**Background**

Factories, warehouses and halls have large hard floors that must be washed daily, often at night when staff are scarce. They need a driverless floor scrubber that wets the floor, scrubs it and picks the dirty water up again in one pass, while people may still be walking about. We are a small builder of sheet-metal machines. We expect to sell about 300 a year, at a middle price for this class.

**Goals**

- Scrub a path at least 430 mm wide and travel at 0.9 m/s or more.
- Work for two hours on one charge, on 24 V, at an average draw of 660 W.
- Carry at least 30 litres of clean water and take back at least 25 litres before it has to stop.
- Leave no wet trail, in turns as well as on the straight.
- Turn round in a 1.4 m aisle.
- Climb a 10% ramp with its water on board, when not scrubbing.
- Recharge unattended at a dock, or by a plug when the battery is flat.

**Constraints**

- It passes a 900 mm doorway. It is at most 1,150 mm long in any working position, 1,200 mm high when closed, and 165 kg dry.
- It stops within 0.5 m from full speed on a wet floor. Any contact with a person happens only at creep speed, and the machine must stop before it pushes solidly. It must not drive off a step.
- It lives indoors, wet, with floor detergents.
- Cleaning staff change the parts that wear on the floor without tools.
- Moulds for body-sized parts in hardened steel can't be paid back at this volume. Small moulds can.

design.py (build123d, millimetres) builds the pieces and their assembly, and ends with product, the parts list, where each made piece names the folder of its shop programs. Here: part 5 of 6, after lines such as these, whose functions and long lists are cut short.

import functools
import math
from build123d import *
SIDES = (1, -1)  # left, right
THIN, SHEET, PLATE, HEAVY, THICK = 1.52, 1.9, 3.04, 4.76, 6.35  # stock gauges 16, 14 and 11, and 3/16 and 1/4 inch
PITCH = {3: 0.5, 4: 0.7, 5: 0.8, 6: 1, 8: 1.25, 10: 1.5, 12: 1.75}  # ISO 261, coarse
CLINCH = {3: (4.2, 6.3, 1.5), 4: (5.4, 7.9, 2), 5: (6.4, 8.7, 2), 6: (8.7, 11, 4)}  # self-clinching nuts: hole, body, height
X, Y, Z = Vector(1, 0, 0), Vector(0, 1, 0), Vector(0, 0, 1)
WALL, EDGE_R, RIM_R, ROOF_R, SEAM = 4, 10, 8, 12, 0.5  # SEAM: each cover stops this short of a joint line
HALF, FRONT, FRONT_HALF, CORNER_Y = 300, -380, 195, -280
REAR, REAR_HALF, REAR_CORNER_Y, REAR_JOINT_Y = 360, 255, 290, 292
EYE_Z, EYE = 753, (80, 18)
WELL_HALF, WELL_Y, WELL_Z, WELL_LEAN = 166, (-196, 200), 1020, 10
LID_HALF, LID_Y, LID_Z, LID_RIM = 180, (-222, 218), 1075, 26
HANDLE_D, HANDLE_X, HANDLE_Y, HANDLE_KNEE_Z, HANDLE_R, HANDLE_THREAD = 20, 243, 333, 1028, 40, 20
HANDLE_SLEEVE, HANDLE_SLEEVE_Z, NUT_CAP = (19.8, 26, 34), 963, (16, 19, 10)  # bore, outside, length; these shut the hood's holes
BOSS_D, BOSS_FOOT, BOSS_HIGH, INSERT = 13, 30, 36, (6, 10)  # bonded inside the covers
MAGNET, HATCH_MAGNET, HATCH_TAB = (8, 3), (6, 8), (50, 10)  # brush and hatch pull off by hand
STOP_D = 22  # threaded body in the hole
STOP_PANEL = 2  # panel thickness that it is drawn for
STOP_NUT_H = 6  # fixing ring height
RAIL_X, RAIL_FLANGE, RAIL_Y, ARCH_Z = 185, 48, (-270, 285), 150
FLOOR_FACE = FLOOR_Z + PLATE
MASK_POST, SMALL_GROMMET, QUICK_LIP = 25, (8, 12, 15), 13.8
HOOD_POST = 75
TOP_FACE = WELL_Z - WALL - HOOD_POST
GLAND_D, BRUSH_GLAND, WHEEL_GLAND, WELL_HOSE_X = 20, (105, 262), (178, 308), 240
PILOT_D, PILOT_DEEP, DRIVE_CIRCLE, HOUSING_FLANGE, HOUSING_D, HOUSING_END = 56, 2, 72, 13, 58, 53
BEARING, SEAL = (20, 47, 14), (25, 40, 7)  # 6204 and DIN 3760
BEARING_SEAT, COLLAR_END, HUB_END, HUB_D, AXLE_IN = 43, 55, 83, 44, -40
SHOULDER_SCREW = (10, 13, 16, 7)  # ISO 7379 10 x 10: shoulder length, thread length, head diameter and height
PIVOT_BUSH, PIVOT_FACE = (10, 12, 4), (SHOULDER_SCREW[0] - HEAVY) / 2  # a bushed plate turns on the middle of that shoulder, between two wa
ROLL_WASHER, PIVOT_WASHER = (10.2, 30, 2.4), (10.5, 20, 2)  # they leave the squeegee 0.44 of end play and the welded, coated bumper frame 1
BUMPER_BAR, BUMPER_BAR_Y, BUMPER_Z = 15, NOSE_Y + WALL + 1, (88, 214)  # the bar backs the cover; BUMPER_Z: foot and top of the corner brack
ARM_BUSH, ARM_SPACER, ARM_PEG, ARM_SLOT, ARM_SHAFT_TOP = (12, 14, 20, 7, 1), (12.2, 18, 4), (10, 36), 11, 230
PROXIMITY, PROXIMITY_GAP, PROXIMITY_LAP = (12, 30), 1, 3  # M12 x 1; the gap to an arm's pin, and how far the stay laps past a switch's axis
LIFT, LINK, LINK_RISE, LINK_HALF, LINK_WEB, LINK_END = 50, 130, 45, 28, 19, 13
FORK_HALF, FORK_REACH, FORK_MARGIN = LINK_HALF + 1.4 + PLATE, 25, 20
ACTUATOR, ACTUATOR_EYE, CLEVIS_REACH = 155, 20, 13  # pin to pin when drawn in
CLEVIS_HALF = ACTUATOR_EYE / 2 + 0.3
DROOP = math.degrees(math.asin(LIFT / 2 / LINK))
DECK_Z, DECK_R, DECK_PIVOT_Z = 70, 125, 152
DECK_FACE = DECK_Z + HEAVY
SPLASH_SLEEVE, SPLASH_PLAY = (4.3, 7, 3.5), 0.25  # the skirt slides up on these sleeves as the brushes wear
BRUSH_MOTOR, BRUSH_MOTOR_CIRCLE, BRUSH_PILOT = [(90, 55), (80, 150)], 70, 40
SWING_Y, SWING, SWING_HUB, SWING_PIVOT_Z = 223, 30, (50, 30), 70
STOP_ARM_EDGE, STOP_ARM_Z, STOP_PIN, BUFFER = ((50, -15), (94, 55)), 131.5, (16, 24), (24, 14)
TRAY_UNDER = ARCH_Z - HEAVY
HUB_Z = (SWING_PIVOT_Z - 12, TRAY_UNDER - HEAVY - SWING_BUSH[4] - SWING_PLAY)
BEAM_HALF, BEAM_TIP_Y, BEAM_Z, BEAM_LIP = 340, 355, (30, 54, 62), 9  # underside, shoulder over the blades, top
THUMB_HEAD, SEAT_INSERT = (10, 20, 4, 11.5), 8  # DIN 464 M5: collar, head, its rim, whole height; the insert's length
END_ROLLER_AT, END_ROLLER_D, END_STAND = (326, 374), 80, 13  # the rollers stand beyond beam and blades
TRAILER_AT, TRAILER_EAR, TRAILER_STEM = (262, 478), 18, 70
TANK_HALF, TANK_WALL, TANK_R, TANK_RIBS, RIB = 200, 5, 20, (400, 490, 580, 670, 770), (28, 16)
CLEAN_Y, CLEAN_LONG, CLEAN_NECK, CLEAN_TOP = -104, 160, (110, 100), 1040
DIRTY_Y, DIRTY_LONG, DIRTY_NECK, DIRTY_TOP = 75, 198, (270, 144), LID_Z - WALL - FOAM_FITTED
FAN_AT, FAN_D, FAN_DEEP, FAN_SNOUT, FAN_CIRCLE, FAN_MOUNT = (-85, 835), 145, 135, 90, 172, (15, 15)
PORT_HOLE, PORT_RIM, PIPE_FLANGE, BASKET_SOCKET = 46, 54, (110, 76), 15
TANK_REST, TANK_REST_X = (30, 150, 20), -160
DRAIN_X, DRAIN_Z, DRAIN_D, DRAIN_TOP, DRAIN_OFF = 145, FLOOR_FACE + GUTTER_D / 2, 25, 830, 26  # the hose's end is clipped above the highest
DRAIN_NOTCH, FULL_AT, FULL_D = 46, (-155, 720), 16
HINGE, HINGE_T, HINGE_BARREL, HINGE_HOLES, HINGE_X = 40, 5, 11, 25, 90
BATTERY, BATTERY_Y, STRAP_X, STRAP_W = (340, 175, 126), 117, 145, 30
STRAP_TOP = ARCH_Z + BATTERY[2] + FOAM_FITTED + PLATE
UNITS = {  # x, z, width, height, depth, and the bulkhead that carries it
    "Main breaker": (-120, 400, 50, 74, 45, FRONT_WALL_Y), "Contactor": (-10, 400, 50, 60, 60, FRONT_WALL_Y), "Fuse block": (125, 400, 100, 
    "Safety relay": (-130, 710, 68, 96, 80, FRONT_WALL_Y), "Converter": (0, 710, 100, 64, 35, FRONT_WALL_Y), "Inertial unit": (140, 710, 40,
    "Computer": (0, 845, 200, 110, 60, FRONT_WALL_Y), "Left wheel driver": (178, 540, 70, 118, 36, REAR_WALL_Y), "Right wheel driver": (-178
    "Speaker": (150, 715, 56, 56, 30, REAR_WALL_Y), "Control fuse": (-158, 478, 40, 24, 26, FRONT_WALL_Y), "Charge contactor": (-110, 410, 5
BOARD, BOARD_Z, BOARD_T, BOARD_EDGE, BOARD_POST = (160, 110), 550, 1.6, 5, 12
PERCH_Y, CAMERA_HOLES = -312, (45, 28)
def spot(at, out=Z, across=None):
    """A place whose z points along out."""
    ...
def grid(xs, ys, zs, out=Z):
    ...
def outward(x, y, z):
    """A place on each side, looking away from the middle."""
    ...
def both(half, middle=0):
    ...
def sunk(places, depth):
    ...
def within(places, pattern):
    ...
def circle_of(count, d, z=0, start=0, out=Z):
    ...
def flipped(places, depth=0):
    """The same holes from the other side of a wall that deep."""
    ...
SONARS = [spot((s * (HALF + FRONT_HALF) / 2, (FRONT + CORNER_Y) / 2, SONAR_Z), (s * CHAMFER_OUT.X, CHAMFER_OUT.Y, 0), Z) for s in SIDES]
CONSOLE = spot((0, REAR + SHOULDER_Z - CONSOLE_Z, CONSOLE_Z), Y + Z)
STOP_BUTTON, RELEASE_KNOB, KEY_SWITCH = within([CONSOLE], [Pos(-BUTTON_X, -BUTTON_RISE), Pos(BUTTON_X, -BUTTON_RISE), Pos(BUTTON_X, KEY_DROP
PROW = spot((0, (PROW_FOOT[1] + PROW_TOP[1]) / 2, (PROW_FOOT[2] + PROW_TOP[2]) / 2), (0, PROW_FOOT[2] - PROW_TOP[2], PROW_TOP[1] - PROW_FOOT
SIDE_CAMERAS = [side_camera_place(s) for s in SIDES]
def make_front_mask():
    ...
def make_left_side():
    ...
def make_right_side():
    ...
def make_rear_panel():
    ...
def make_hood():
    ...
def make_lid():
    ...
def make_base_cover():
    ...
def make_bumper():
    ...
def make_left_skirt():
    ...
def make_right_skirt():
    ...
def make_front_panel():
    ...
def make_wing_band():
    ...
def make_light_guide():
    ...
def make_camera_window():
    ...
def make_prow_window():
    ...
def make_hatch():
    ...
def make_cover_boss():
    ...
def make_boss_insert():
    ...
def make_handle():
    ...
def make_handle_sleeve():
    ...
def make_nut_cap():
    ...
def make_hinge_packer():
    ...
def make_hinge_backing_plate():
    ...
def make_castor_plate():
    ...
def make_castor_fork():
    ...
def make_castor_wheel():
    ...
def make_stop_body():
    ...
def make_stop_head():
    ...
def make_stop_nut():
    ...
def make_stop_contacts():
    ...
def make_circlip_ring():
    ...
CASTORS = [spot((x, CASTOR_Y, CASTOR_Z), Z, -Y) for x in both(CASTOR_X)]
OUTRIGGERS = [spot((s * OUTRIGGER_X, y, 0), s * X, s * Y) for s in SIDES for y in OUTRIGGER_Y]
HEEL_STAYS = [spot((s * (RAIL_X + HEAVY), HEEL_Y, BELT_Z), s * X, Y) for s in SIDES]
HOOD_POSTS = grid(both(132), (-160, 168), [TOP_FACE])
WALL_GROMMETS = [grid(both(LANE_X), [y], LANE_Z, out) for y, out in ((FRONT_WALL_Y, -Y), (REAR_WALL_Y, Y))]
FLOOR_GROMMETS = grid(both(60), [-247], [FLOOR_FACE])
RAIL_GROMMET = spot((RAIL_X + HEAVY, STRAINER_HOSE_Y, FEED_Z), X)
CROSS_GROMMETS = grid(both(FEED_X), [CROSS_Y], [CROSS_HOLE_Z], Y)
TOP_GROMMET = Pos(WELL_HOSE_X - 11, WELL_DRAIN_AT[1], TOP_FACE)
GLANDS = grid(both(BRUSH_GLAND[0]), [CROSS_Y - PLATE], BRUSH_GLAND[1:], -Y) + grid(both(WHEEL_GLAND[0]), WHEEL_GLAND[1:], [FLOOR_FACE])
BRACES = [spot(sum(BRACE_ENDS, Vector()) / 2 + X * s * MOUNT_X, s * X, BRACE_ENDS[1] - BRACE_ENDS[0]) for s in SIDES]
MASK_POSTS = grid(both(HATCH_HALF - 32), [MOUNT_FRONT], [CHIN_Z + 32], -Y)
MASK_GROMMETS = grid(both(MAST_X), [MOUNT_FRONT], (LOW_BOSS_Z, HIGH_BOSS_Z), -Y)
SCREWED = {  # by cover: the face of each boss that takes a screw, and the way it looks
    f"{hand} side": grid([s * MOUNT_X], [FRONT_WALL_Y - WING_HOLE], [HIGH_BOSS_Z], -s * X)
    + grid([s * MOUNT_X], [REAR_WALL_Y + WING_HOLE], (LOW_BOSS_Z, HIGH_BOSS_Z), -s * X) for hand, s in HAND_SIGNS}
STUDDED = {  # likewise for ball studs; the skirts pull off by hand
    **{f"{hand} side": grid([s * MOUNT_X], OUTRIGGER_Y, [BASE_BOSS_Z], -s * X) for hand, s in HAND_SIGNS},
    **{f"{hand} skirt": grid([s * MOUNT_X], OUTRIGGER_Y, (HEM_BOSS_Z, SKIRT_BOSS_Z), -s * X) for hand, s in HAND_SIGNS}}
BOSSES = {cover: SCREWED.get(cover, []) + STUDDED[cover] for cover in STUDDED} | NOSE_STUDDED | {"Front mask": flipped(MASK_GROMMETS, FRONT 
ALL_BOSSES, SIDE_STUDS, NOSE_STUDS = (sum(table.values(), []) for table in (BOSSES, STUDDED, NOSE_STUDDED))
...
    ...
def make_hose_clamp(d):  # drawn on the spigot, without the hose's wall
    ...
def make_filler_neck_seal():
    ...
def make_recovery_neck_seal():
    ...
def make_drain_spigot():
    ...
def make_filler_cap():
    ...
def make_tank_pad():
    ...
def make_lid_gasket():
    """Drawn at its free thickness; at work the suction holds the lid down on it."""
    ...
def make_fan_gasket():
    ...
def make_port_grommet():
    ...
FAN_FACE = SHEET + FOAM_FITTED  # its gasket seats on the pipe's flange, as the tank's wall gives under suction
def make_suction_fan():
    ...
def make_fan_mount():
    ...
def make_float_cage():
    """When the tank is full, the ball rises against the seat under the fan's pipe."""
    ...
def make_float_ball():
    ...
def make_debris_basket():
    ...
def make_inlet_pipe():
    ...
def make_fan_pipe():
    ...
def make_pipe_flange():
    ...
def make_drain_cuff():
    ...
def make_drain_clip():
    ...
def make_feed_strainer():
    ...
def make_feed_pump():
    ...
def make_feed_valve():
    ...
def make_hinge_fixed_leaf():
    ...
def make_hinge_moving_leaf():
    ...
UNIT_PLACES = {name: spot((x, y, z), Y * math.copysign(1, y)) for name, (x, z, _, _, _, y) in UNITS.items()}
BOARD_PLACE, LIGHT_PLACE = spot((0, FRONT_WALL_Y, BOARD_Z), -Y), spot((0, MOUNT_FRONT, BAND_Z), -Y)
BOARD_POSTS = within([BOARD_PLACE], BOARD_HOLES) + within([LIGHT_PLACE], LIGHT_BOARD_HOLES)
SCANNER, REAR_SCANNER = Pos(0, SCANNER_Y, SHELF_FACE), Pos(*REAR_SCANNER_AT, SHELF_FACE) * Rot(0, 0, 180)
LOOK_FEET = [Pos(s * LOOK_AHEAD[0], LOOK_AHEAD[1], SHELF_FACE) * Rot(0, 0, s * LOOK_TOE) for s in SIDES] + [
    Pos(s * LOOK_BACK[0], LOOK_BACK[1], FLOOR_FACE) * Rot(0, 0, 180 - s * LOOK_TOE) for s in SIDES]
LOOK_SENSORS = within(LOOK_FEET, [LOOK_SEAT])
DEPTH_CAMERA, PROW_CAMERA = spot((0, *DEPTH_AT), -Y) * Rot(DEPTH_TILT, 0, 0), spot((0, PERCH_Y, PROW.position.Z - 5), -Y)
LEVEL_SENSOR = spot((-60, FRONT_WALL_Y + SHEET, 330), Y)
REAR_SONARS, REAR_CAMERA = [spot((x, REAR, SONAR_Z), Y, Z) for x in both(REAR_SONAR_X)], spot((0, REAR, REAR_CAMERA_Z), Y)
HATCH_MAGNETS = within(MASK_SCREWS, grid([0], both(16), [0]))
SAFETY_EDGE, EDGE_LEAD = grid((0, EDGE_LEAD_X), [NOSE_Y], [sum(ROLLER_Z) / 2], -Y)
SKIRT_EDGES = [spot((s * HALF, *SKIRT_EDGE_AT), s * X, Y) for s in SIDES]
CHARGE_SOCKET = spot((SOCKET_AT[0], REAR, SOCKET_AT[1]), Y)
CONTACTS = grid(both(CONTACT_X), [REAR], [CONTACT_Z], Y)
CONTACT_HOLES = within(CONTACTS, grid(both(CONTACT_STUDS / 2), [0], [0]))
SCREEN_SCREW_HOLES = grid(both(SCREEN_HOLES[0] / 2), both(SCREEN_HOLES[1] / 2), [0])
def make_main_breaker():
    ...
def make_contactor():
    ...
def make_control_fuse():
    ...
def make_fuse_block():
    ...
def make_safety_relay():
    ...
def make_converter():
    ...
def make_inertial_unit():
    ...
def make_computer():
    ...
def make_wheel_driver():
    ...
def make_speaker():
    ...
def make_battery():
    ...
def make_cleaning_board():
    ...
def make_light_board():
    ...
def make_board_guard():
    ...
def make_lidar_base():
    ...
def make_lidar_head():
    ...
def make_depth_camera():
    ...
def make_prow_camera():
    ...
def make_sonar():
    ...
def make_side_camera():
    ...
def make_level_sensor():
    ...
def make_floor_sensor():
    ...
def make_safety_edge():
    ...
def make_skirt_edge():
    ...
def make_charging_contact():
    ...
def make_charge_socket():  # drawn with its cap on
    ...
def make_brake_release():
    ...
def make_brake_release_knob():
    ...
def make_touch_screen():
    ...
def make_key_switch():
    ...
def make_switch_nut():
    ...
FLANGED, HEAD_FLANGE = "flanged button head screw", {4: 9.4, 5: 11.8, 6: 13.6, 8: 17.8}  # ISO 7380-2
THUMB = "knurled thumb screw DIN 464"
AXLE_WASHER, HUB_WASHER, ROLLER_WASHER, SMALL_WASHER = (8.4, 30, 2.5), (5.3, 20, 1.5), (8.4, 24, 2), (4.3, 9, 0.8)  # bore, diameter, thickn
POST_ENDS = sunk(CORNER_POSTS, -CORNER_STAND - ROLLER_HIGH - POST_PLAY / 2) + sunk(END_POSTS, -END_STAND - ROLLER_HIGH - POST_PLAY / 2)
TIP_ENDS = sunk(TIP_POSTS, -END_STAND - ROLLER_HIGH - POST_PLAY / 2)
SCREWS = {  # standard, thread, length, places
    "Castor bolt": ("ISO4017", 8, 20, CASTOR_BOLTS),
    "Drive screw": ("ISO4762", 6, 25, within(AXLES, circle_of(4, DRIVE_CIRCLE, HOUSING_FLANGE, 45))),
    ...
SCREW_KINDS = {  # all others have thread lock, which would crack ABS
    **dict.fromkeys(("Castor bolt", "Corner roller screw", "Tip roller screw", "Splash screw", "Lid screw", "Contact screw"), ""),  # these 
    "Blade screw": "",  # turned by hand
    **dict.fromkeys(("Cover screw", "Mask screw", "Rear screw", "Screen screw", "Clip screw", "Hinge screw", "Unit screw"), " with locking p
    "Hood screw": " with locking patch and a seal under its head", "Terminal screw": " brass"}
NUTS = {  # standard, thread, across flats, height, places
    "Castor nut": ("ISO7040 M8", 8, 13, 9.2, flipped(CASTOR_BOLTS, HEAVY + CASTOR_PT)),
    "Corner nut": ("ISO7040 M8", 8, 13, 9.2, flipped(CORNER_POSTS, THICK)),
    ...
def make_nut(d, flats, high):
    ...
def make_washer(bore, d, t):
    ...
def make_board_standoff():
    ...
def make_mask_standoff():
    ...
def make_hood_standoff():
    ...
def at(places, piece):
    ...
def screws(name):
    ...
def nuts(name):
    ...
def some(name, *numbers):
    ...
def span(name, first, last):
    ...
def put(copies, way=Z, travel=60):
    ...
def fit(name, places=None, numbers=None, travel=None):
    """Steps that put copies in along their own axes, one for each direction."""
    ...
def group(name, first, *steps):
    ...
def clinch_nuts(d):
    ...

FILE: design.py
def clamps(name):
    return at([place for _, place in CLAMPS[name][1]], make_hose_clamp(CLAMPS[name][0]))


def clamped(name, *numbers):
    return fit(name, [place for _, place in CLAMPS[name][1]], numbers, 20)


def units_on(wall):
    return [f"{name}-1" for name, sizes in UNITS.items() if sizes[5] == wall]


def boss_numbers(cover, table=BOSSES):
    covers = [name for name, places in table.items() for _ in places]
    return [n for n, name in enumerate(covers, 1) if name == cover]


def cover_steps(cover, way, *more):
    numbers = boss_numbers(cover)
    return [group(cover, f"{cover}-1", *fit("Cover boss", ALL_BOSSES, numbers), *fit("Boss insert", ALL_BOSSES, numbers), *more), put(f"@{cover}", way, 150)]


def studs(cover):
    return fit("Side stud", SIDE_STUDS, boss_numbers(cover, STUDDED), 12)


def floor_sensors(*tabs):
    """Those tabs, each with its sensor and nut."""
    return [put(some("Sensor tab", *tabs)), *fit("Floor sensor", DROP_SENSORS + LOOK_SENSORS, [n + 2 for n in tabs], 15), *fit("Sensor nut", numbers=[n + 10 for n in tabs])]


def side_screws(cover, out):
    """Through the open front and rear bays."""
    front, *rear = some("Cover screw", *boss_numbers(cover, SCREWED))
    return [{"put": [front], "path": [-30 * out, -250 * Y]}, {"put": rear, "path": [-30 * out, 250 * Y]}]


def link_steps(link, k, way, *first):
    """The k-th link, with its four bushes."""
    return [group(f"link {k}", link, *first, put(some("Link bush", 4 * k - 3, 4 * k - 1), X, 10), put(some("Link bush", 4 * k - 2, 4 * k), -X, 10)), put(f"@link {k}", way, 30)]


def pinned(*numbers):
    return [put(some("Link pin", *numbers), X, 72), put(some("Pin clip", *numbers), -Z, 14)]


def hinge(name, on, place, axis, **more):
    return {"name": name, "type": "hinge", "on": on, "moves": name, "at": place.position, "axis": axis} | more


def made(material, finish, *names):
    return {name: {"folder": name.lower().replace(" ", "_"), "material": material, "finish": finish} for name in names}


def thread(d, places, first, last, male=False, pitch=None):
    return [{"male": male, "d": d, "pitch": pitch or PITCH[d], "from": (place * Pos(0, 0, first)).position, "to": (place * Pos(0, 0, last)).position} for place in places]


def bought(what, material, finish, grams, threads=()):
    return {"bought": what, "material": material, "finish": finish, "grams": grams} | ({"threads": threads} if threads else {})


if __name__ == "__main__":
    HERE, ACROSS = Location(), spot((0, 0, 0), X, Z)
    pins = [(place, FORK_HALF) for place in ALL_PIVOTS] + [(Pos(CRANK_PIN), LINK_HALF + 0.3)] + [(place, CLEVIS_HALF + PLATE) for place in ANCHORS]
    wheel_driver = make_wheel_driver()
    assembly = Compound(children=[
        HERE * make_castor_beam(),  # Castor beam-1
        HERE * make_left_rail(),  # Left rail-1
        HERE * make_right_rail(),  # Right rail-1
        HERE * make_front_cross_member(),  # Front cross member-1
        HERE * make_mid_cross_member(),  # Mid cross member-1
        HERE * make_battery_tray(),  # Battery tray-1
        *at(OUTRIGGERS, make_outrigger()),  # Outrigger
        *at(HEEL_STAYS, make_heel_stay()),  # Heel stay
        *at(LOOK_FEET, make_sensor_tab()),  # Sensor tab
        *at([ANCHORS[0] * spot((s * CLEVIS_HALF, 0, 0), s * X, Y) for s in SIDES], make_anchor_lug()),  # Anchor lug
        HERE * make_floor_plate(),  # Floor plate-1
        HERE * make_front_bulkhead(),  # Front bulkhead-1
        HERE * make_rear_bulkhead(),  # Rear bulkhead-1
        HERE * make_top_plate(),  # Top plate-1
        HERE * make_handle_plate(),  # Handle plate-1
        *at(BRACES, make_brace()),  # Brace
        *at([HERE, Rot(0, 0, 180)], make_tank_stop()),  # Tank stop
        HERE * make_slot_shelf(),  # Slot shelf-1
        HERE * make_sensor_frame(),  # Sensor frame-1
        HERE * make_camera_perch(),  # Camera perch-1
        HERE * make_camera_bracket(),  # Camera bracket-1
        HERE * make_scanner_bracket(),  # Scanner bracket-1
        *at(grid(both(STRAP_X), [0], [0]), make_battery_strap()),  # Battery strap
        *at(grid(both(STRAP_X), [BATTERY_Y], [STRAP_TOP - PLATE], -Z), make_tank_pad()),  # Battery pad
        *at(WALL_GROMMETS[0] + WALL_GROMMETS[1] + [FULL_GROMMET], make_wall_grommet()),  # Wall grommet
        *at(CROSS_GROMMETS + FLOOR_GROMMETS + [TOP_GROMMET], make_plate_grommet()),  # Plate grommet
        RAIL_GROMMET * make_apron_grommet(),  # Apron grommet-1
        *at(NOSE_GROMMETS, make_nose_grommet()),  # Nose grommet
        *at(SMALL_GROMMETS, make_small_grommet()),  # Small grommet
        *at(GLANDS, make_cable_gland()),  # Cable gland
        *at(flipped(GLANDS, PLATE), make_nut(GLAND_D, 26, 5)),  # Gland nut
        HERE * make_edge_trim(),  # Edge trim-1

        *at(AXLES, make_wheel_gearmotor()),  # Wheel gearmotor
        *at(AXLES, make_wheel_gearmotor_output()),  # Wheel gearmotor output
        *at(AXLES, make_bearing_housing()),  # Bearing housing
        *at(BEARINGS, make_bearing_outer_ring()),  # Bearing outer ring
        *at(BEARINGS, make_bearing_inner_ring()),  # Bearing inner ring
        *at(sunk(AXLES, PILOT_DEEP - BEARING[2]), make_bearing_spacer()),  # Bearing spacer
        *at(sunk(AXLES, SEAL[2] - HOUSING_END), make_axle_seal()),  # Axle seal
        *at(AXLES, make_axle()),  # Axle
        *at(sunk(AXLES, PILOT_DEEP + 1.25), make_circlip_ring()),  # Axle circlip
        *at(within(AXLES, AXLE_KEYS), make_axle_key()),  # Axle key
        *at(AXLES, make_wheel_centre()),  # Wheel centre
        *at(AXLES, make_tyre()),  # Tyre
        *at(sunk(AXLES, -HUB_END), make_washer(*AXLE_WASHER)),  # Wheel washer
        *at(CASTORS, make_castor_plate()),  # Castor plate
        *at(CASTORS, make_castor_fork()),  # Castor fork
        *at(CASTORS, make_castor_wheel()),  # Castor wheel
        *at(CORNER_POSTS, make_corner_post()),  # Corner post
        *at(sunk(CORNER_POSTS, -CORNER_STAND), make_corner_roller()),  # Corner roller
        *at(TIP_POSTS, make_end_post()),  # Tip post
        *at(sunk(TIP_POSTS, -END_STAND), make_end_roller()),  # Tip roller
        *at(POST_ENDS + [SWING_END] + TIP_ENDS, make_washer(*ROLLER_WASHER)),  # Roller washer

        Pos(0, BUMPER_BAR_Y + BUMPER_BAR / 2, BUMPER_Z[0] + BUMPER_BAR / 2) * make_bumper_bar(),  # Bumper bar-1
        *at(BUMPER_STAYS, make_bumper_stay()),  # Bumper stay
        *at(CORNER_BRACKETS, make_corner_bracket()),  # Corner bracket
        *at(ARM_PEGS, make_arm_peg()),  # Arm peg
        *at(ARM_BUSHES, make_arm_bush()),  # Arm bush
        *at(ROLLER_ARMS, make_roller_arm()),  # Roller arm
        *at(ARM_SHAFTS, make_arm_shaft()),  # Arm shaft
        *at(sunk(ARM_BUSHES[1::2], -ARM_BUSH[4]), make_arm_spacer()),  # Arm spacer
        *at(SPRING_PINS, make_spring_pin()),  # Spring pin
        *at(RETURN_SPRINGS, make_return_spring()),  # Return spring
        *at(BUMPER_SWITCHES + ARM_SWITCHES, make_proximity_switch()),  # Proximity switch
        *at(BUMPER_PIVOTS, make_shoulder_screw()),  # Pivot screw
        *at(sunk(BUMPER_PIVOTS + [ROLL_PIVOT], (PIVOT_BUSH[2] - SHOULDER_SCREW[0]) / 2), make_pivot_bush()),  # Pivot bush
        *at(washer_pairs(BUMPER_PIVOTS, PIVOT_WASHER), make_pivot_washer()),  # Pivot washer

        DECK_ROOT * make_chassis_fork(),  # Chassis fork-1
        YOKE_ROOT * make_link_fork(),  # Link fork-1
        YOKE_ROOT * TIP_FORK * make_roll_fork(),  # Roll fork-1
        *at([DECK_ROOT * LOWER_LINK, YOKE_ROOT * LOWER_LINK, YOKE_ROOT * UPPER_LINK * Rot(0, 180, 0)], make_link()),  # Link

        DECK_ROOT * UPPER_LINK * make_crank_link(),  # Crank link-1
        *at(within([DECK_ROOT * UPPER_LINK], grid(both(LINK_HALF - PLATE / 2), [0], [0])), make_crank_arm()),  # Crank arm
        *at(within(ALL_PIVOTS, outward(LINK_HALF, 0, 0)), make_link_bush()),  # Link bush
        *at(within(ALL_PIVOTS, [ACROSS]), make_link_pin()),  # Link pin
        Pos(CRANK_PIN) * ACROSS * make_crank_pin(),  # Crank pin-1
        *at(within(ANCHORS, [ACROSS]), make_anchor_pin()),  # Anchor pin
        *at([place * ACROSS * Pos(0, 0, pin_groove(half) + 0.05) for place, half in pins], make_pin_clip()),  # Pin clip
        *at([spot(CRANK_PIN + X * s * (ACTUATOR_EYE / 2 + 0.1), s * X) for s in SIDES], make_crank_sleeve()),  # Crank sleeve
        *at(within([DECK_ROOT, YOKE_ROOT], [SPRING_PLACE]), make_lift_spring()),  # Lift spring
        ACTUATORS[0] * make_lift_actuator(),  # Deck actuator-1
        ACTUATOR_RODS[0] * make_lift_actuator_rod(),  # Deck actuator rod-1
        ACTUATORS[1] * make_lift_actuator(),  # Squeegee actuator-1
        ACTUATOR_RODS[1] * make_lift_actuator_rod(),  # Squeegee actuator rod-1
        *at(within(ACTUATOR_RODS, [ACROSS]), make_eye_bush()),  # Eye bush
        *at(HOIST_ARMS, make_hoist_arm()),  # Hoist arm
        ROPE_EYE * make_rope_eye(),  # Rope eye-1

        HERE * make_deck_plate(),  # Deck plate-1
        DECK_ROOT * TIP_FORK * make_deck_tower(),  # Deck tower-1
        *at(DECK_HALVES, make_deck_rim()),  # Deck rim
        *at(DECK_HALVES, make_splash_skirt()),  # Splash skirt
        *at(DECK_HALVES, make_splash_strap()),  # Splash strap
        *at(within(DECK_HALVES, splash_holes(DECK_R)), make_washer(*SPLASH_SLEEVE)),  # Splash sleeve
        *at(sunk(BRUSHES, -DECK_FACE), make_brush_gearmotor()),  # Brush gearmotor
        *at(BRUSH_HUBS, make_brush_gearmotor_shaft()),  # Brush gearmotor shaft
        *at(within(BRUSH_HUBS, [BRUSH_KEY_PLACE]), make_brush_key()),  # Brush key
        *at(BRUSH_HUBS, make_brush_hub()),  # Brush hub
        *at(flipped(BRUSH_HUBS), make_washer(*HUB_WASHER)),  # Brush hub washer
        *at(within(BRUSH_HUBS, HUB_MAGNETS), make_magnet(*MAGNET)),  # Magnet
        *at(BRUSHES, make_disc_brush()),  # Disc brush
        *at(BRUSHES, make_brush_keeper()),  # Brush keeper
        *at(BRUSHES, make_brush_bristles()),  # Brush bristles
        *at(BRUSHES, make_brush_fringe()),  # Brush fringe
        *at(NOZZLES, make_nozzle()),  # Nozzle

        SWING_AXIS * make_swing_post(),  # Swing post-1
        Pos(0, SWING_Y, TRAY_UNDER) * make_swing_doubler(),  # Swing doubler-1
        SWING_AXIS * make_swing_hub(),  # Swing hub-1
        *at(STOP_ARMS, make_stop_arm()),  # Stop arm
        *at(SWING_STOPS + BUMPER_STOPS, make_stop_pin()),  # Stop pin
        *at([spot((0, SWING_Y, z), way) for z, way in zip(HUB_Z, (-Z, Z))], make_swing_bush()),  # Swing bush
        *at(SWING_STOPS + sunk(BUMPER_STOPS, HEAVY + BUFFER[1] - STOP_PIN[1]), make_swing_buffer()),  # Swing buffer
        HERE * make_carrier_plate(),  # Carrier plate-1
        ROLL_PIVOT * make_roll_plate(),  # Roll plate-1
        *at(washer_pairs(ROLL_SCREWS, ROLL_WASHER), make_roll_washer()),  # Roll washer
        *at(ROLL_SCREWS, make_shoulder_screw()),  # Roll screw
        HERE * make_squeegee_beam(),  # Squeegee beam-1
        *at(sunk(SEAT_HOLES, 0.4), make_blade_insert()),  # Blade insert
        HERE * make_front_blade(),  # Front blade-1
        HERE * make_rear_blade(),  # Rear blade-1
        HERE * make_front_blade_strap(),  # Front blade strap-1
        HERE * make_rear_blade_strap(),  # Rear blade strap-1
        SPIGOT * make_hose_spigot(),  # Hose spigot-1
        *at(sunk(KNOBS, -HEAVY), make_star_knob()),  # Star knob
        *at(END_POSTS, make_end_post()),  # End post
        *at(sunk(END_POSTS, -END_STAND), make_end_roller()),  # End roller
        *at(TRAILER_TOPS, make_support_castor_stem()),  # Support castor stem
        *at(TRAILER_TOPS, make_support_castor_fork()),  # Support castor fork
        *at(within(TRAILER_TOPS, [TRAILER_AXLE]), make_support_castor_wheel()),  # Support castor wheel
        *at(sunk(TRAILER_TOPS, 14 - TRAILER_STEM), make_trim_knob()),  # Trim knob
        *at(sunk(TRAILERS, BEAM_Z[1] - BEAM_Z[2]), make_stem_nut()),  # Stem nut

        HERE * make_clean_tank(),  # Clean tank-1
        HERE * make_recovery_tank(),  # Recovery tank-1
        Pos(TANK_REST_X, DIRTY_Y, FLOOR_FACE) * make_tank_rest(),  # Tank rest-1
        FULL_PORT * make_float_switch(),  # Float switch-1
        FULL_PORT * make_nut(FULL_D, 22, 5),  # Float switch nut-1
        *at(TANK_PADS, make_tank_pad()),  # Tank pad
        Pos(0, CLEAN_Y, CLEAN_TOP) * make_filler_cap(),  # Filler cap-1
        FEED_PORT * make_feed_spigot(),  # Feed spigot-1
        DRAIN_PORT * make_drain_spigot(),  # Drain spigot-1
        WELL_DRAIN * make_well_spigot(),  # Well spigot-1
        Pos(0, CLEAN_Y, WELL_Z) * make_filler_neck_seal(),  # Filler neck seal-1
        Pos(0, DIRTY_Y, WELL_Z) * make_recovery_neck_seal(),  # Recovery neck seal-1
        *clamps("Feed clamp"),  # Feed clamp
        *clamps("Drain clamp"),  # Drain clamp
        *clamps("Suction clamp"),  # Suction clamp
        *at(TANK_PORTS + sunk([FLOAT, BASKET], -BASKET_SOCKET), make_port_grommet()),  # Port grommet
        FLOAT * make_float_cage(),  # Float cage-1
        BALL * make_float_ball(),  # Float ball-1
        BASKET * make_debris_basket(),  # Debris basket-1
        INLET * make_inlet_pipe(),  # Inlet pipe-1
        FAN * make_fan_pipe(),  # Fan pipe-1
        *at([FAN, INLET], make_pipe_flange()),  # Pipe flange
        FAN * make_suction_fan(),  # Suction fan-1
        FAN * Pos(0, 0, FAN_FACE) * make_fan_gasket(),  # Fan gasket-1
        *at(FAN_MOUNTS, make_fan_mount()),  # Fan mount
        Pos(DRAIN_X, REAR + DRAIN_OFF, DRAIN_TOP) * make_drain_cuff(),  # Drain cuff-1
        DRAIN_CLIP * make_drain_clip(),  # Drain clip-1
        WATER_PLACES["Feed strainer"] * make_feed_strainer(),  # Feed strainer-1
        WATER_PLACES["Feed pump"] * make_feed_pump(),  # Feed pump-1
        WATER_PLACES["Feed valve"] * make_feed_valve(),  # Feed valve-1
        *at(WATER_WASHERS + STRAINER_WASHERS, make_washer(*SMALL_WASHER)),  # Feed washer

        Pos(0, BATTERY_Y, ARCH_Z) * make_battery(),  # Battery-1
        UNIT_PLACES["Main breaker"] * make_main_breaker(),  # Main breaker-1
        UNIT_PLACES["Contactor"] * make_contactor(),  # Contactor-1
        UNIT_PLACES["Charge contactor"] * make_contactor(),  # Charge contactor-1
        UNIT_PLACES["Control fuse"] * make_control_fuse(),  # Control fuse-1
        UNIT_PLACES["Fuse block"] * make_fuse_block(),  # Fuse block-1
        UNIT_PLACES["Safety relay"] * make_safety_relay(),  # Safety relay-1
        UNIT_PLACES["Converter"] * make_converter(),  # Converter-1
        UNIT_PLACES["Inertial unit"] * make_inertial_unit(),  # Inertial unit-1
        UNIT_PLACES["Computer"] * make_computer(),  # Computer-1
        UNIT_PLACES["Left wheel driver"] * wheel_driver,  # Left wheel driver-1
        UNIT_PLACES["Right wheel driver"] * wheel_driver,  # Right wheel driver-1
        UNIT_PLACES["Speaker"] * make_speaker(),  # Speaker-1
        BOARD_PLACE * Pos(0, 0, BOARD_POST) * make_cleaning_board(),  # Cleaning board-1
        LIGHT_PLACE * Pos(0, 0, BOARD_POST) * make_light_board(),  # Light board-1
        *at(BOARD_POSTS, make_board_standoff()),  # Board standoff
        BOARD_PLACE * make_board_guard(),  # Board guard-1
        *at([SCANNER, REAR_SCANNER], make_lidar_base()),  # Lidar base
        *at([SCANNER, REAR_SCANNER], make_lidar_head()),  # Lidar head
        DEPTH_CAMERA * make_depth_camera(),  # Depth camera-1
        PROW_CAMERA * make_prow_camera(),  # Prow camera-1
        *at(SIDE_CAMERAS, make_side_camera()),  # Side camera
        REAR_CAMERA * make_side_camera(),  # Rear camera-1
        *at(SONARS + REAR_SONARS, make_sonar()),  # Sonar
        LEVEL_SENSOR * make_level_sensor(),  # Level sensor-1
        *at(DROP_SENSORS + LOOK_SENSORS, make_floor_sensor()),  # Floor sensor
        SAFETY_EDGE * make_safety_edge(),  # Safety edge-1
        *at(SKIRT_EDGES, make_skirt_edge()),  # Skirt edge
        *at(CONTACTS, make_charging_contact()),  # Charging contact
        *at(flipped(CONTACT_HOLES, WALL), make_washer(*SMALL_WASHER)),  # Contact washer
        CHARGE_SOCKET * make_charge_socket(),  # Charge socket-1
        CONSOLE * make_touch_screen(),  # Touch screen-1
        STOP_BUTTON * make_stop_body(),  # Emergency stop button-1
        STOP_BUTTON * make_stop_head(),  # Emergency stop head-1
        STOP_BUTTON * Pos(0, 0, STOP_PANEL - WALL) * make_stop_nut(),  # Emergency stop nut-1
        STOP_BUTTON * make_stop_contacts(),  # Emergency stop contacts-1
        KEY_SWITCH * make_key_switch(),  # Key switch-1
        RELEASE_KNOB * make_brake_release(),  # Brake release-1
        RELEASE_KNOB * make_brake_release_knob(),  # Brake release knob-1
        *at(flipped([KEY_SWITCH, RELEASE_KNOB, CHARGE_SOCKET], WALL), make_switch_nut()),  # Switch nut

        HERE * make_front_mask(),  # Front mask-1
        HERE * make_front_panel(),  # Front panel-1
        HERE * make_hatch(),  # Hatch-1
        *at(sunk(HATCH_MAGNETS, WALL), make_magnet(*HATCH_MAGNET)),  # Hatch magnet
        *at(BOSSES["Front mask"], make_mask_stud()),  # Mask stud
        *at(SIDE_STUDS, make_mask_stud()),  # Side stud
        *at(NOSE_STUDS, make_mask_stud()),  # Nose stud
        *at(MASK_GROMMETS, make_mask_grommet()),  # Mask grommet
        *at(MASK_POSTS, make_mask_standoff()),  # Mask standoff
        HERE * make_wing_band(),  # Wing band-1
        HERE * make_light_guide(),  # Light guide-1
        spot((0, FRONT + WALL, EYE_Z), -Y) * make_camera_window(),  # Camera window-1
        PROW * make_prow_window(),  # Prow window-1
        HERE * make_left_side(),  # Left side-1
        HERE * make_right_side(),  # Right side-1
        HERE * make_rear_panel(),  # Rear panel-1
        HERE * make_hood(),  # Hood-1
        HERE * make_lid(),  # Lid-1
        Pos(0, DIRTY_Y, LID_Z - WALL) * make_lid_gasket(),  # Lid gasket-1
        *at(HINGES, make_hinge_fixed_leaf()),  # Hinge fixed leaf
        *at(HINGES, make_hinge_moving_leaf()),  # Hinge moving leaf
        *at(within(HINGES, [Pos(-HINGE_HOLES / 2, 0)]), make_hinge_packer()),  # Hinge packer
        *at(within(HINGES, [Pos(-HINGE_HOLES / 2, 0, -2 * WALL)]), make_hinge_backing_plate()),  # Hinge backing plate
        Pos(0, HANDLE_Y, TOP_FACE) * make_handle(),  # Handle-1
        *at(grid(both(HANDLE_X), [HANDLE_Y], [HANDLE_SLEEVE_Z]), make_handle_sleeve()),  # Handle sleeve
        *at(flipped(LID_HINGE_HOLES, WALL + 0.5), make_nut_cap()),  # Nut cap
        HERE * make_base_cover(),  # Base cover-1
        HERE * make_bumper(),  # Bumper-1
        HERE * make_left_skirt(),  # Left skirt-1
        HERE * make_right_skirt(),  # Right skirt-1
        *at(sunk(ALL_BOSSES, BOSS_HIGH), make_cover_boss()),  # Cover boss
        *at(ALL_BOSSES, make_boss_insert()),  # Boss insert
        *at(HOOD_POSTS, make_hood_standoff()),  # Hood standoff

        *screws("Castor bolt"),  # Castor bolt
        *screws("Drive screw"),  # Drive screw
        *screws("Wheel bolt"),  # Wheel bolt
        *screws("Corner roller screw"),  # Corner roller screw
        *screws("End roller screw"),  # End roller screw
        *screws("Tip roller screw"),  # Tip roller screw
        *screws("Swing screw"),  # Swing screw
        *screws("Brush motor screw"),  # Brush motor screw
        *screws("Brush hub screw"),  # Brush hub screw
        *screws("Splash screw"),  # Splash screw
        *screws("Blade screw"),  # Blade screw
        *screws("Feed screw"),  # Feed screw
        *screws("Strap screw"),  # Strap screw
        *screws("Floor screw"),  # Floor screw
        *screws("Brace screw"),  # Brace screw
        *screws("Foot screw"),  # Foot screw
        *screws("Top screw"),  # Top screw
        *screws("Shelf screw"),  # Shelf screw
        *screws("Scanner screw"),  # Scanner screw
        *screws("Frame screw"),  # Frame screw
        *screws("Perch screw"),  # Perch screw
        *screws("Unit screw"),  # Unit screw
        *screws("Camera screw"),  # Camera screw
        *screws("Bracket screw"),  # Bracket screw
        *screws("Board screw"),  # Board screw
        *screws("Guard screw"),  # Guard screw
        *screws("Fan screw"),  # Fan screw
        *screws("Pipe screw"),  # Pipe screw
        *screws("Arm screw"),  # Arm screw
        *screws("Cover screw"),  # Cover screw
        *screws("Mask screw"),  # Mask screw
        *screws("Handle screw"),  # Handle screw
        *screws("Hood screw"),  # Hood screw
        *screws("Rear screw"),  # Rear screw
        *screws("Screen screw"),  # Screen screw
        *screws("Clip screw"),  # Clip screw
        *screws("Contact screw"),  # Contact screw
        *screws("Terminal screw"),  # Terminal screw
        *screws("Hinge screw"),  # Hinge screw
        *screws("Lid screw"),  # Lid screw
        *nuts("Castor nut"),  # Castor nut
        *nuts("Corner nut"),  # Corner nut
        *nuts("Tip nut"),  # Tip nut
        *nuts("Pivot nut"),  # Pivot nut
        *nuts("Eye nut"),  # Eye nut
        *nuts("Nozzle nut"),  # Nozzle nut
        *nuts("Splash nut"),  # Splash nut
        *nuts("Sensor nut"),  # Sensor nut
        *nuts("Panel nut"),  # Panel nut
        *nuts("Contact nut"),  # Contact nut
        *nuts("Terminal nut"),  # Terminal nut
        *nuts("Lid nut"),  # Lid nut
        *clinch_nuts(3),  # Clinch nut M3
        *clinch_nuts(4),  # Clinch nut M4
        *clinch_nuts(5),  # Clinch nut M5
        *clinch_nuts(6),  # Clinch nut M6
    ])

    STEEL, STAINLESS, ALUMINIUM, SILVER, BLACK = "mild steel S235", "stainless steel 304", "aluminium 6061-T6", "#c9c6c3 paint", "black plastic"
    WHEEL_MOTOR = "brushless planetary gear motor 24 V 200 W, 25:1, 95 rpm, 18 N m, hollow output 20, encoder 1024 lines, spring brake 2 N m with hand release"
    BRUSH_DRIVE = "DC gear motor 24 V 150 W, 18:1, 180 rpm, 6 N m, sealed shaft 14, with suppression capacitors"
    LIFTER = "electric linear actuator 24 V, 1000 N, 6 mm/s, stroke 50, self-locking, with end switches and potentiometer"
    PUSHER = LIFTER + ", push only, outer switch set at 34"  # its rod can be drawn out freely, so that the sprung deck rides over a bump
    BIG_CASTOR, SMALL_CASTOR = "swivel castor, top plate 100 x 85, 100 x 32 polyurethane, 150 kg", "stainless stem castor 32 x 16 polyurethane, stem M8 x 76"
    BRUSH, HINGE_UNIT = "disc scrubbing brush 236, flared to 246, three drive studs, steel keeper ring", "torque hinge 40 x 40, left, 1.2 N m, for M4"
    LIDAR, STOP = "2D safety lidar 12 V 3 W, 270 degrees, 25 m, IP65, with protective-field outputs", "emergency stop button 22 mm, 40 mm head, twist release, 2 NC"
    SHUT_OFF, RELEASE = "float shut-off with cage, seat, 54 ball and 38 elbow", "pull knob 22 mm for two Bowden cables, twist to lock, with a switch, 2 NC"
    BARREL, BUTTON_THREAD = thread(12, [HERE], 0, -14, True, 1), thread(22, [HERE], 0, -13, True, 1.5)
    HANDS = ((1, "left", X), (2, "right", -X))
    LINK_SWEEP = 2 * DROOP

    product = {
        "name": "commercial floor scrubbing robot",
        "yearly": 300,
        "pieces": {
            **made(STEEL, "black paint", "Castor beam", "Left rail", "Right rail", "Front cross member", "Mid cross member", "Battery tray", "Outrigger", "Anchor lug",
                   "Floor plate", "Front bulkhead", "Rear bulkhead", "Top plate", "Slot shelf", "Sensor frame", "Camera perch", "Battery strap", "Hoist arm",
                   "Bumper stay", "Bumper bar", "Chassis fork", "Swing doubler", "Stop pin", "Tank stop", "Brace", "Handle plate", "Heel stay", "Sensor tab", "Camera bracket",
                   "Corner bracket", "Arm peg", "Scanner bracket"),
            **made(STAINLESS, "stainless steel", "Axle", "Corner post", "End post", "Link fork", "Link", "Crank link", "Crank arm", "Link pin", "Crank pin", "Anchor pin", "Lift spring", "Deck plate",
                   "Deck tower", "Deck rim", "Splash strap", "Swing post", "Swing hub", "Carrier plate", "Front blade strap", "Rear blade strap", "Hose spigot", "Inlet pipe", "Pipe flange", "Hinge backing plate",
                   "Stop arm", "Fan pipe", "Roll fork", "Roll plate", "Roller arm", "Arm shaft", "Return spring"),
            **made(ALUMINIUM, "aluminium", "Bearing housing", "Bearing spacer", "Brush hub"),
            **made("aluminium 6061-T4", "aluminium", "Handle"),
            **made("aluminium A356", "dark grey paint", "Wheel centre", "Squeegee beam"),
            **made("acetal (POM)", "#55555b plastic", "Corner roller"),
            **made("acetal (POM)", "#85858f plastic", "End roller"),
            **made("acetal (POM)", "white plastic", "Roll washer"),
            "Tip roller": {"folder": "end_roller", "material": "acetal (POM)", "finish": "#85858f plastic"},
            "Tip post": {"folder": "end_post", "material": STAINLESS, "finish": "stainless steel"},
            **made("rubber NR", "#8d8d8d rubber", "Tyre"),
            **made("rubber NR", "#b02a30 rubber", "Front blade", "Rear blade"),
            **made("rubber EPDM", "black rubber", "Splash skirt"),
            **made("foam", "black rubber", "Tank pad", "Lid gasket", "Fan gasket"),
            "Battery pad": {"folder": "tank_pad", "material": "foam", "finish": "black rubber"},
            **made("HDPE", "#dfe6ea plastic", "Clean tank"),
            **made("HDPE", "#6c7278 plastic", "Recovery tank"),
            **made("PP", "blue plastic", "Filler cap"),
            **made("ABS", SILVER, "Front mask", "Front panel", "Left side", "Right side", "Rear panel", "Hood", "Lid", "Base cover"),
            **made("ABS", "#58585c paint", "Bumper", "Left skirt", "Right skirt"),
            **made("ABS", "grey plastic", "Cover boss", "Hinge packer"),
            **made(STEEL, SILVER, "Hatch"),
            **made("acrylic", "#0c0c0e plastic", "Wing band"),
            **made("acrylic", "#3a3d3c plastic", "Light guide"),
            **made("acrylic", "#303034 plastic", "Camera window"),
            **made("acrylic", "#8e8a8e plastic", "Prow window"),
            **made("aluminium 5052-H32", "aluminium", "Board guard"),
            **made("copper", "nickel", "Charging contact"),
            **made("FR4", "green plastic", "Cleaning board", "Light board"),
            "Wheel gearmotor": bought(WHEEL_MOTOR, "aluminium", "black paint", 3900, thread(6, circle_of(4, DRIVE_CIRCLE, 0, 45), 0, -14)),
            "Wheel gearmotor output": bought(WHEEL_MOTOR, "steel", "steel", 210),
            "Brush gearmotor": bought(BRUSH_DRIVE, "aluminium", "black paint", 3600, thread(6, circle_of(4, BRUSH_MOTOR_CIRCLE, 0, 45), 0, 12)),
            "Brush gearmotor shaft": bought(BRUSH_DRIVE, "stainless steel", "stainless steel", 115, thread(5, [HERE], 0.5, 14)),
            "Deck actuator": bought(PUSHER, "aluminium", "aluminium", 670),
            "Deck actuator rod": bought(PUSHER, "stainless steel", "chrome", 215),
            "Squeegee actuator": bought(LIFTER, "aluminium", "aluminium", 670),
            "Squeegee actuator rod": bought(LIFTER, "stainless steel", "chrome", 215),
            "Bearing outer ring": {"bought": "BEARING 6204"},
            "Bearing inner ring": {"bought": "BEARING 6204"},
            "Axle seal": bought("radial shaft seal 25 x 40 x 7, DIN 3760, NBR", "rubber NBR", "black rubber", 8),
            "Axle circlip": bought("shaft circlip DIN 471 20 x 1.2, groove 19 x 1.3", "spring steel", "blackened steel", 1.3),
            "Axle key": bought("parallel key DIN 6885 A 6 x 6 x 22", "stainless steel", "stainless steel", 5),
            "Brush key": bought("parallel key DIN 6885 A 5 x 5 x 16", "stainless steel", "stainless steel", 3),
            "Wheel washer": bought("large washer 8.4 x 30 x 2.5", "stainless steel", "stainless steel", 13),
            "Roller washer": bought("large washer ISO 7093 M8", "stainless steel", "stainless steel", 6),
            "Brush hub washer": bought("large washer 5.3 x 20 x 1.5", "stainless steel", "stainless steel", 3),
            **dict.fromkeys(("Feed washer", "Contact washer"), {"bought": "ISO7089 M4", "finish": "stainless steel"}),
            "Splash sleeve": bought("spacer sleeve 4.3 x 7 x 3.5", "stainless steel", "stainless steel", 0.7),
            **dict.fromkeys(("Roll screw", "Pivot screw"), bought("shoulder screw 10 x 10, M8, ISO 7379, stainless, with thread lock", "stainless steel", "stainless steel", 21, thread(8, [HERE], 0, -SHOULDER_SCREW[1], True))),
            "Spring pin": bought("grooved pin with neck DIN 1469 5 x 30, stainless", "stainless steel", "stainless steel", 4.5),
            "Blade insert": bought("key-locking thread insert M5 in M8, 8 long", "stainless steel", "stainless steel", 2, thread(8, [HERE], 0, -SEAT_INSERT, True) + thread(5, [HERE], 0, -SEAT_INSERT)),
            "Castor plate": bought(BIG_CASTOR, "zinc steel", "zinc steel", 295),
            "Castor fork": bought(BIG_CASTOR, "zinc steel", "zinc steel", 304),
            "Castor wheel": bought(BIG_CASTOR, "polyurethane on nylon", "grey plastic", 198),
            "Support castor stem": bought(SMALL_CASTOR, "stainless steel", "stainless steel", 40, thread(8, [HERE], 0, TRAILER_STEM, True)),
            "Support castor fork": bought(SMALL_CASTOR, "stainless steel", "stainless steel", 35),
            "Support castor wheel": bought(SMALL_CASTOR, "polyurethane on nylon", "grey plastic", 12),
            "Link bush": bought("flanged plain bush 10 x 12 x 7, flange 18, plastic", "acetal", "grey plastic", 0.5),
            "Arm bush": bought("flanged plain bush 12 x 14 x 7, flange 20, plastic", "acetal", "grey plastic", 0.6),
            "Pivot bush": bought("plain bush 10 x 12 x 4, plastic", "acetal", "grey plastic", 0.2),
            "Pivot washer": bought("washer DIN 125 for M10, polyamide", "PA6", "white plastic", 0.5),
            "Arm spacer": bought("spacer 12.2 x 18 x 4, polyamide", "PA6", "white plastic", 0.6),
            "Eye bush": bought("plain bronze bush 10 x 12 x 15", "sintered bronze", "brass", 4),
            "Swing bush": bought("flanged plain bush 20 x 23 x 16.5, flange 30, plastic", "acetal", "grey plastic", 3),
            "Crank sleeve": bought("nylon spacer sleeve 10.2 x 16 x 14.5", "PA6", "white plastic", 2),
            "Pin clip": {"bought": "DIN6799 8", "finish": "stainless steel", "flexible": True},
            "Rope eye": bought("stainless eye bolt M6 x 12", "stainless steel", "stainless steel", 17, thread(6, [HERE], 0, -12, True)),
            "Swing buffer": bought("rubber buffer sleeve 15 x 24 x 14", "rubber EPDM", "black rubber", 5),
            "Star knob": bought("star knob 40, M8x20 stainless stud, DIN 6336", "PA6-GF30", BLACK, 30, thread(8, [HERE], 0, -20, True)),
            "Stem nut": bought("star knob 40, M8 threaded through, DIN 6336", "PA6-GF30", BLACK, 22, thread(8, [HERE], 0, 26)),
            "Trim knob": bought("star knob 32, M8 threaded bush, fitted with thread lock", "PA6-GF30", BLACK, 14, thread(8, [HERE], 0, 14)),
            "Disc brush": bought(BRUSH, "PP", "dark grey plastic", 560),
            "Brush keeper": bought(BRUSH, "zinc steel", "zinc steel", 48),
            "Brush bristles": bought(BRUSH, "PA6", "#26262a plastic", 260),
            "Brush fringe": bought(BRUSH, "PA6", "#26262a plastic", 16) | {"flexible": True},
            "Magnet": {"bought": "MAGNET 8x3"},
            "Hatch magnet": {"bought": "MAGNET 6x8"},
            **dict.fromkeys(("Mask stud", "Side stud", "Nose stud"), bought("ball stud for an 8 grommet, M5 x 8 with locking patch", "stainless steel", "stainless steel", 8, thread(5, [HERE], 0, -8, True))),
            "Mask grommet": bought("rubber grommet for a 12 mm hole, 12 x 8, 2 mm panel", "rubber EPDM", "black rubber", 1),
            "Nose grommet": bought("rubber grommet for a 12 mm hole, 12 x 8, 5 mm panel", "rubber EPDM", "black rubber", 1),
            "Small grommet": bought("quick-fit rubber grommet for a 12 mm hole, 12 x 8, 3 mm panel", "rubber EPDM", "black rubber", 1),
            "Handle sleeve": bought("rubber grip sleeve for a 20 bar, 26 x 34", "rubber EPDM", "black rubber", 10),
            "Nut cap": bought("solvent-weld end cap for 16 pipe", "ABS", "grey plastic", 2.5),
            "Tank rest": bought("self-adhesive rubber block 150 x 30 x 20", "rubber EPDM", "black rubber", 105),
            "Cable gland": bought("split cable gland M20 x 1.5 for leads with plugs, 5 to 8.5", "PA6", BLACK, 11, thread(GLAND_D, [HERE], 0, -10, True, 1.5)),
            "Gland nut": bought("gland lock nut M20 x 1.5", "PA6", BLACK, 2, thread(GLAND_D, [HERE], 0, 5, pitch=1.5)),
            "Edge trim": bought("clip-on edge trim for 3 sheet, 236 long", "rubber EPDM", "black rubber", 11),
            **{name: bought(what, "stainless steel", "stainless steel", grams) for name, what, grams in (
                ("Feed clamp", "hose clip for 8 bore", 2), ("Drain clamp", "hose clip for 25 bore", 5), ("Suction clamp", "hose clip for 38 bore", 7))},
            "Filler neck seal": bought("edge sealing profile with bulb for 4 sheet, joined to a ring of 389", "rubber EPDM", "black rubber", 30),
            "Recovery neck seal": bought("edge sealing profile with bulb for 4 sheet, joined to a ring of 797", "rubber EPDM", "black rubber", 62),
            "Well spigot": bought("glue-in hose spigot for 8 bore", "ABS", "white plastic", 4),
            "Nozzle": bought("stainless elbow hose nipple M8, for 8 bore", "stainless steel", "stainless steel", 23, thread(8, [HERE], 0, -10, True)),
            "Wall grommet": bought("rubber grommet 30, hole 36, panel 2", "rubber EPDM", "black rubber", 4),
            "Plate grommet": bought("rubber grommet 30, hole 36, panel 3", "rubber EPDM", "black rubber", 4),
            "Apron grommet": bought("rubber grommet 30, hole 36, panel 5", "rubber EPDM", "black rubber", 5),
            "Port grommet": bought("tank sealing grommet for 38 pipe, hole 46", "rubber EPDM", "black rubber", 8),
            "Feed spigot": bought("spin-weld hose spigot for 8 bore", "HDPE", "white plastic", 4),
            "Drain spigot": bought("spin-weld hose spigot for 25 bore", "HDPE", "white plastic", 9),
            "Float cage": bought(SHUT_OFF, "PP", "white plastic", 150),
            "Float ball": bought(SHUT_OFF, "PP", "white plastic", 25),
            "Float switch": bought("side-mounted reed float switch, M16 x 1.5, with gasket", "PP", "white plastic", 18, thread(FULL_D, [HERE], -TANK_WALL, 9, True, 1.5)),
            "Float switch nut": bought("lock nut M16 x 1.5", "PP", "white plastic", 1, thread(FULL_D, [HERE], 0, 5, pitch=1.5)),
            "Debris basket": bought("slotted strainer basket with push-on socket for 38 pipe", "PP", "yellow plastic", 120),
            "Suction fan": bought("brushless bypass suction fan 24 V 300 W, 10 kPa, with driver", "aluminium", "aluminium", 2100),
            "Fan mount": bought("rubber mount 15 x 15, M4 stud and bush", "rubber", "black rubber", 7, thread(4, [HERE], 0, -6, True) + thread(4, [HERE], FAN_MOUNT[1], FAN_MOUNT[1] - 6)),
            "Drain cuff": bought("drain hose cuff 25 with plug", "rubber EPDM", "black rubber", 38),
            "Drain clip": bought("pipe clip 32 with M4 bush", "PP", BLACK, 6, thread(4, [HERE], 0, 8)),
            "Feed strainer": bought("water strainer with stopcock, 8 barbs", "PP", "blue plastic", 140),

            "Feed pump": bought("diaphragm pump 24 V 15 W, 1 l/min, 8 barbs", "PP", BLACK, 520),
            "Feed valve": bought("water solenoid valve 24 V 5 W, closed at rest, two outlets", "PP", "white plastic", 230),
            "Battery": bought("LiFePO4 battery pack 24 V 60 Ah, 1536 Wh, with BMS protection, thermistor, fuse and CAN, and a charge port with a 30 A fuse and a contactor output", "aluminium", "blue paint", 14000),
            "Main breaker": bought("circuit breaker and isolator switch 80 A, 48 V DC", "PBT", BLACK, 190),
            **dict.fromkeys(("Contactor", "Charge contactor"), bought("DC contactor 100 A with mirror contact, coil 24 V with diode", "PBT", BLACK, 380)),
            "Control fuse": bought("blade fuses 10 A and 3 A in a two-way screw-down holder", "PBT", BLACK, 35),
            "Fuse block": bought("blade fuse block, six ways 30 A, with minus bar, 100 A", "PBT", BLACK, 220),
            "Safety relay": bought("programmable two-channel safety controller 24 V, 32 inputs, 8 safe outputs, with edge and encoder inputs, timed stop, contactor feedback and CAN", "PA6", "yellow plastic", 450),
            "Converter": bought("DC-DC converter 24 V to 12 V and 5 V, 120 W, fused", "aluminium", "aluminium", 380),
            "Inertial unit": bought("inertial measuring unit 5 V, USB", "aluminium", "orange paint", 60),
            "Computer": bought("fanless navigation computer 12 V 35 W, Ethernet, CAN, wireless LAN", "aluminium", "dark grey paint", 1600),
            **dict.fromkeys(("Left wheel driver", "Right wheel driver"), bought("brushless servo driver 24 V, 12 A, peak 30 A, CAN, brake output, two-channel safe torque off", "aluminium", "dark grey paint", 380)),
            "Speaker": bought("boxed speaker 4 ohm 5 W", "ABS", BLACK, 90),
            "Lidar base": bought(LIDAR, "aluminium", "black paint", 120),
            "Lidar head": bought(LIDAR, "PC", BLACK, 50),
            "Depth camera": bought("stereo depth camera 5 V 2 W, USB", "aluminium", "black paint", 75, thread(4, grid(both(CAMERA_HOLES[0] / 2), [0], [0]), 0, 8)),
            "Prow camera": bought("colour camera 5 V 1 W, USB", "aluminium", "black paint", 45, thread(4, grid(both(CAMERA_HOLES[1] / 2), [0], [0]), 0, 8)),
            **dict.fromkeys(("Side camera", "Rear camera"), bought("time-of-flight camera 5 V 1 W, panel mount", "ABS", BLACK, 10, BARREL)),
            "Floor sensor": bought("laser time-of-flight drop sensor 24 V 0.5 W, 1.5 m, IP67, on while it sees the floor within a taught distance", "ABS", BLACK, 10, BARREL),
            "Proximity switch": bought("inductive proximity sensor M12 x 1 x 30, 24 V, flush, 4 mm on all metals, IP68, on while it sees its target", "stainless steel", "stainless steel", 18,
                                       thread(PROXIMITY[0], [HERE], 0, -PROXIMITY[1], True, 1)),
            "Sonar": bought("twin ultrasonic sensor 5 V, panel mount", "ABS", "#4a4a4e plastic", 10, BARREL),
            "Level sensor": bought("capacitive level sensor 5 V, reads through the tank wall", "ABS", BLACK, 8, BARREL),
            "Safety edge": bought("safety contact edge 24 x 25, 438 long, self-adhesive", "rubber EPDM", "#2c2c30 rubber", 200),
            "Skirt edge": bought("safety contact edge 24 x 20, 350 long, self-adhesive", "rubber EPDM", "#2c2c30 rubber", 135),
            "Touch screen": bought("touch screen 7 inch, 12 V 5 W, IP65", "glass", BLACK, 420, thread(4, SCREEN_SCREW_HOLES, 0, 7)),
            "Emergency stop button": bought(STOP, "PA6", "yellow plastic", 14, BUTTON_THREAD),
            "Emergency stop head": bought(STOP, "PA6", "red plastic", 14),
            "Emergency stop nut": bought(STOP, "PA6", "grey plastic", 4, thread(STOP_D, [HERE], -STOP_PANEL, -STOP_PANEL - STOP_NUT_H, pitch=1.5)),
            "Emergency stop contacts": bought(STOP, "PA6", "grey plastic", 28),
            "Key switch": bought("key selector switch 22 mm, off, on and reset", "PA6", "chrome", 55, BUTTON_THREAD),
            "Brake release": bought(RELEASE, "zinc", "chrome", 90, BUTTON_THREAD),
            "Brake release knob": bought(RELEASE, "PA6", "blue plastic", 25),
            "Charge socket": bought("charging socket 22 mm, 2 poles 30 A and a contact that any plug opens, touch-proof, with cap", "PA6", BLACK, 30, BUTTON_THREAD),
            "Switch nut": bought("panel nut M22 x 1.5", "PA6", "grey plastic", 3, thread(22, [HERE], 0, 6, pitch=1.5)),
            "Hinge fixed leaf": bought(HINGE_UNIT, "zinc", SILVER, 38),
            "Hinge moving leaf": bought(HINGE_UNIT, "zinc", SILVER, 27),
            "Boss insert": {"bought": "INSERT M5x10"},
            "Board standoff": bought("hexagon standoff M3 x 12, male and female", "steel", "zinc steel", 2, thread(3, [HERE], 0, -6, True) + thread(3, [HERE], BOARD_POST, BOARD_POST - 7.2)),
            **{name: bought(f"hexagon standoff M5 x {long}, male and female", "steel", "zinc steel", grams, thread(5, [HERE], 0, -6, True) + thread(5, [HERE], long, long - 12))
               for name, long, grams in (("Hood standoff", HOOD_POST, 50), ("Mask standoff", MASK_POST, 16))},
            **{f"Clinch nut M{d}": {"bought": f"CLINCH M{d}"} for d in CLINCH},
            **{name: {"bought": f"{standard} M{d}x{long}" + SCREW_KINDS.get(name, " with thread lock"), "finish": "brass" if name == "Terminal screw" else "stainless steel"}
               | ({"material": "stainless steel", "threads": thread(d, [HERE], 0, -long, True)} if standard in (FLANGED, THUMB) else {}) for name, (standard, d, long, _) in SCREWS.items()},
            **{name: {"bought": sizes[0], "finish": "brass" if name == "Contact nut" else "stainless steel"} for name, sizes in NUTS.items()}},

        "bodies": {
            "frame": [],
            **{name: copies for n, hand, _ in HANDS for name, copies in {
                f"{hand} wheel": [f"{piece}-{n}" for piece in ("Axle", "Wheel gearmotor output", "Axle circlip", "Wheel centre", "Tyre", "Wheel washer", "Wheel bolt")]
                + span("Axle key", 2 * n - 1, 2 * n) + span("Bearing inner ring", 2 * n - 1, 2 * n),
                f"{hand} castor": [f"Castor fork-{n}"], f"{hand} castor wheel": [f"Castor wheel-{n}"], f"{hand} corner roller": [f"Corner roller-{n}"],
                f"{hand} roller arm": [f"{piece}-{n}" for piece in ("Roller arm", "Arm shaft", "Arm spacer", "Corner post", "Roller washer", "Corner roller screw", "Corner nut")] + some("Spring pin", n + 6, n + 8),
                f"{hand} tip roller": [f"Tip roller-{n}"], f"{hand} splash skirt": [f"Splash skirt-{n}"],
                f"{hand} brush": [f"{piece}-{n}" for piece in ("Brush gearmotor shaft", "Brush key", "Brush hub", "Brush hub washer", "Brush hub screw", "Disc brush", "Brush keeper", "Brush bristles", "Brush fringe")]
                + span("Magnet", 3 * n - 2, 3 * n),
                f"{hand} end roller": [f"End roller-{n}"], f"{hand} support castor": [f"Support castor fork-{n}"], f"{hand} support wheel": [f"Support castor wheel-{n}"]}.items()},
            "bumper": ["Bumper bar-1", "Bumper-1", "Safety edge-1", "Nose grommet-7", *span("Small grommet", 15, 20), *span("Nose stud", 1, 4), *span("Arm bush", 1, 4), *span("Spring pin", 3, 6),
                       *span("Proximity switch", 3, 4), *some("Sensor nut", 6, 7, 17, 18), *some("Cover boss", *boss_numbers("Bumper")), *some("Boss insert", *boss_numbers("Bumper")),
                       *(f"{piece}-{n}" for piece in ("Bumper stay", "Corner bracket", "Arm peg", "Pivot bush", "Floor sensor") for n in (1, 2))],
            "deck link": ["Link-1", *span("Link bush", 1, 4)],
            "deck crank": ["Crank link-1", "Crank pin-1", "Pin clip-9", *span("Crank arm", 1, 2), *span("Crank sleeve", 1, 2), *span("Link bush", 5, 8)],
            "deck actuator": ["Deck actuator-1"],
            "deck lift": ["Deck actuator rod-1", "Eye bush-1"],
            "deck": ["Deck plate-1", "Deck tower-1", *some("Link pin", 2, 4), *some("Pin clip", 2, 4), *span("Splash screw", 1, 10), *span("Splash nut", 1, 10), *span("Splash sleeve", 1, 10),
                     *span("Brush motor screw", 1, 8), *(f"{piece}-{n}" for piece in ("Deck rim", "Splash strap", "Brush gearmotor", "Nozzle", "Nozzle nut", "Feed clamp") for n in (1, 2))],
            "squeegee swing": ["Swing hub-1", "Link fork-1", *span("Stop arm", 1, 2), *span("Swing bush", 1, 2), *some("Link pin", 5, 7), *some("Pin clip", 5, 7)],
            "squeegee lower link": ["Link-2", *span("Link bush", 9, 12)],
            "squeegee upper link": ["Link-3", "Rope eye-1", "Eye nut-1", *span("Link bush", 13, 16)],
            "squeegee lift": ["Squeegee actuator rod-1", "Eye bush-2"],
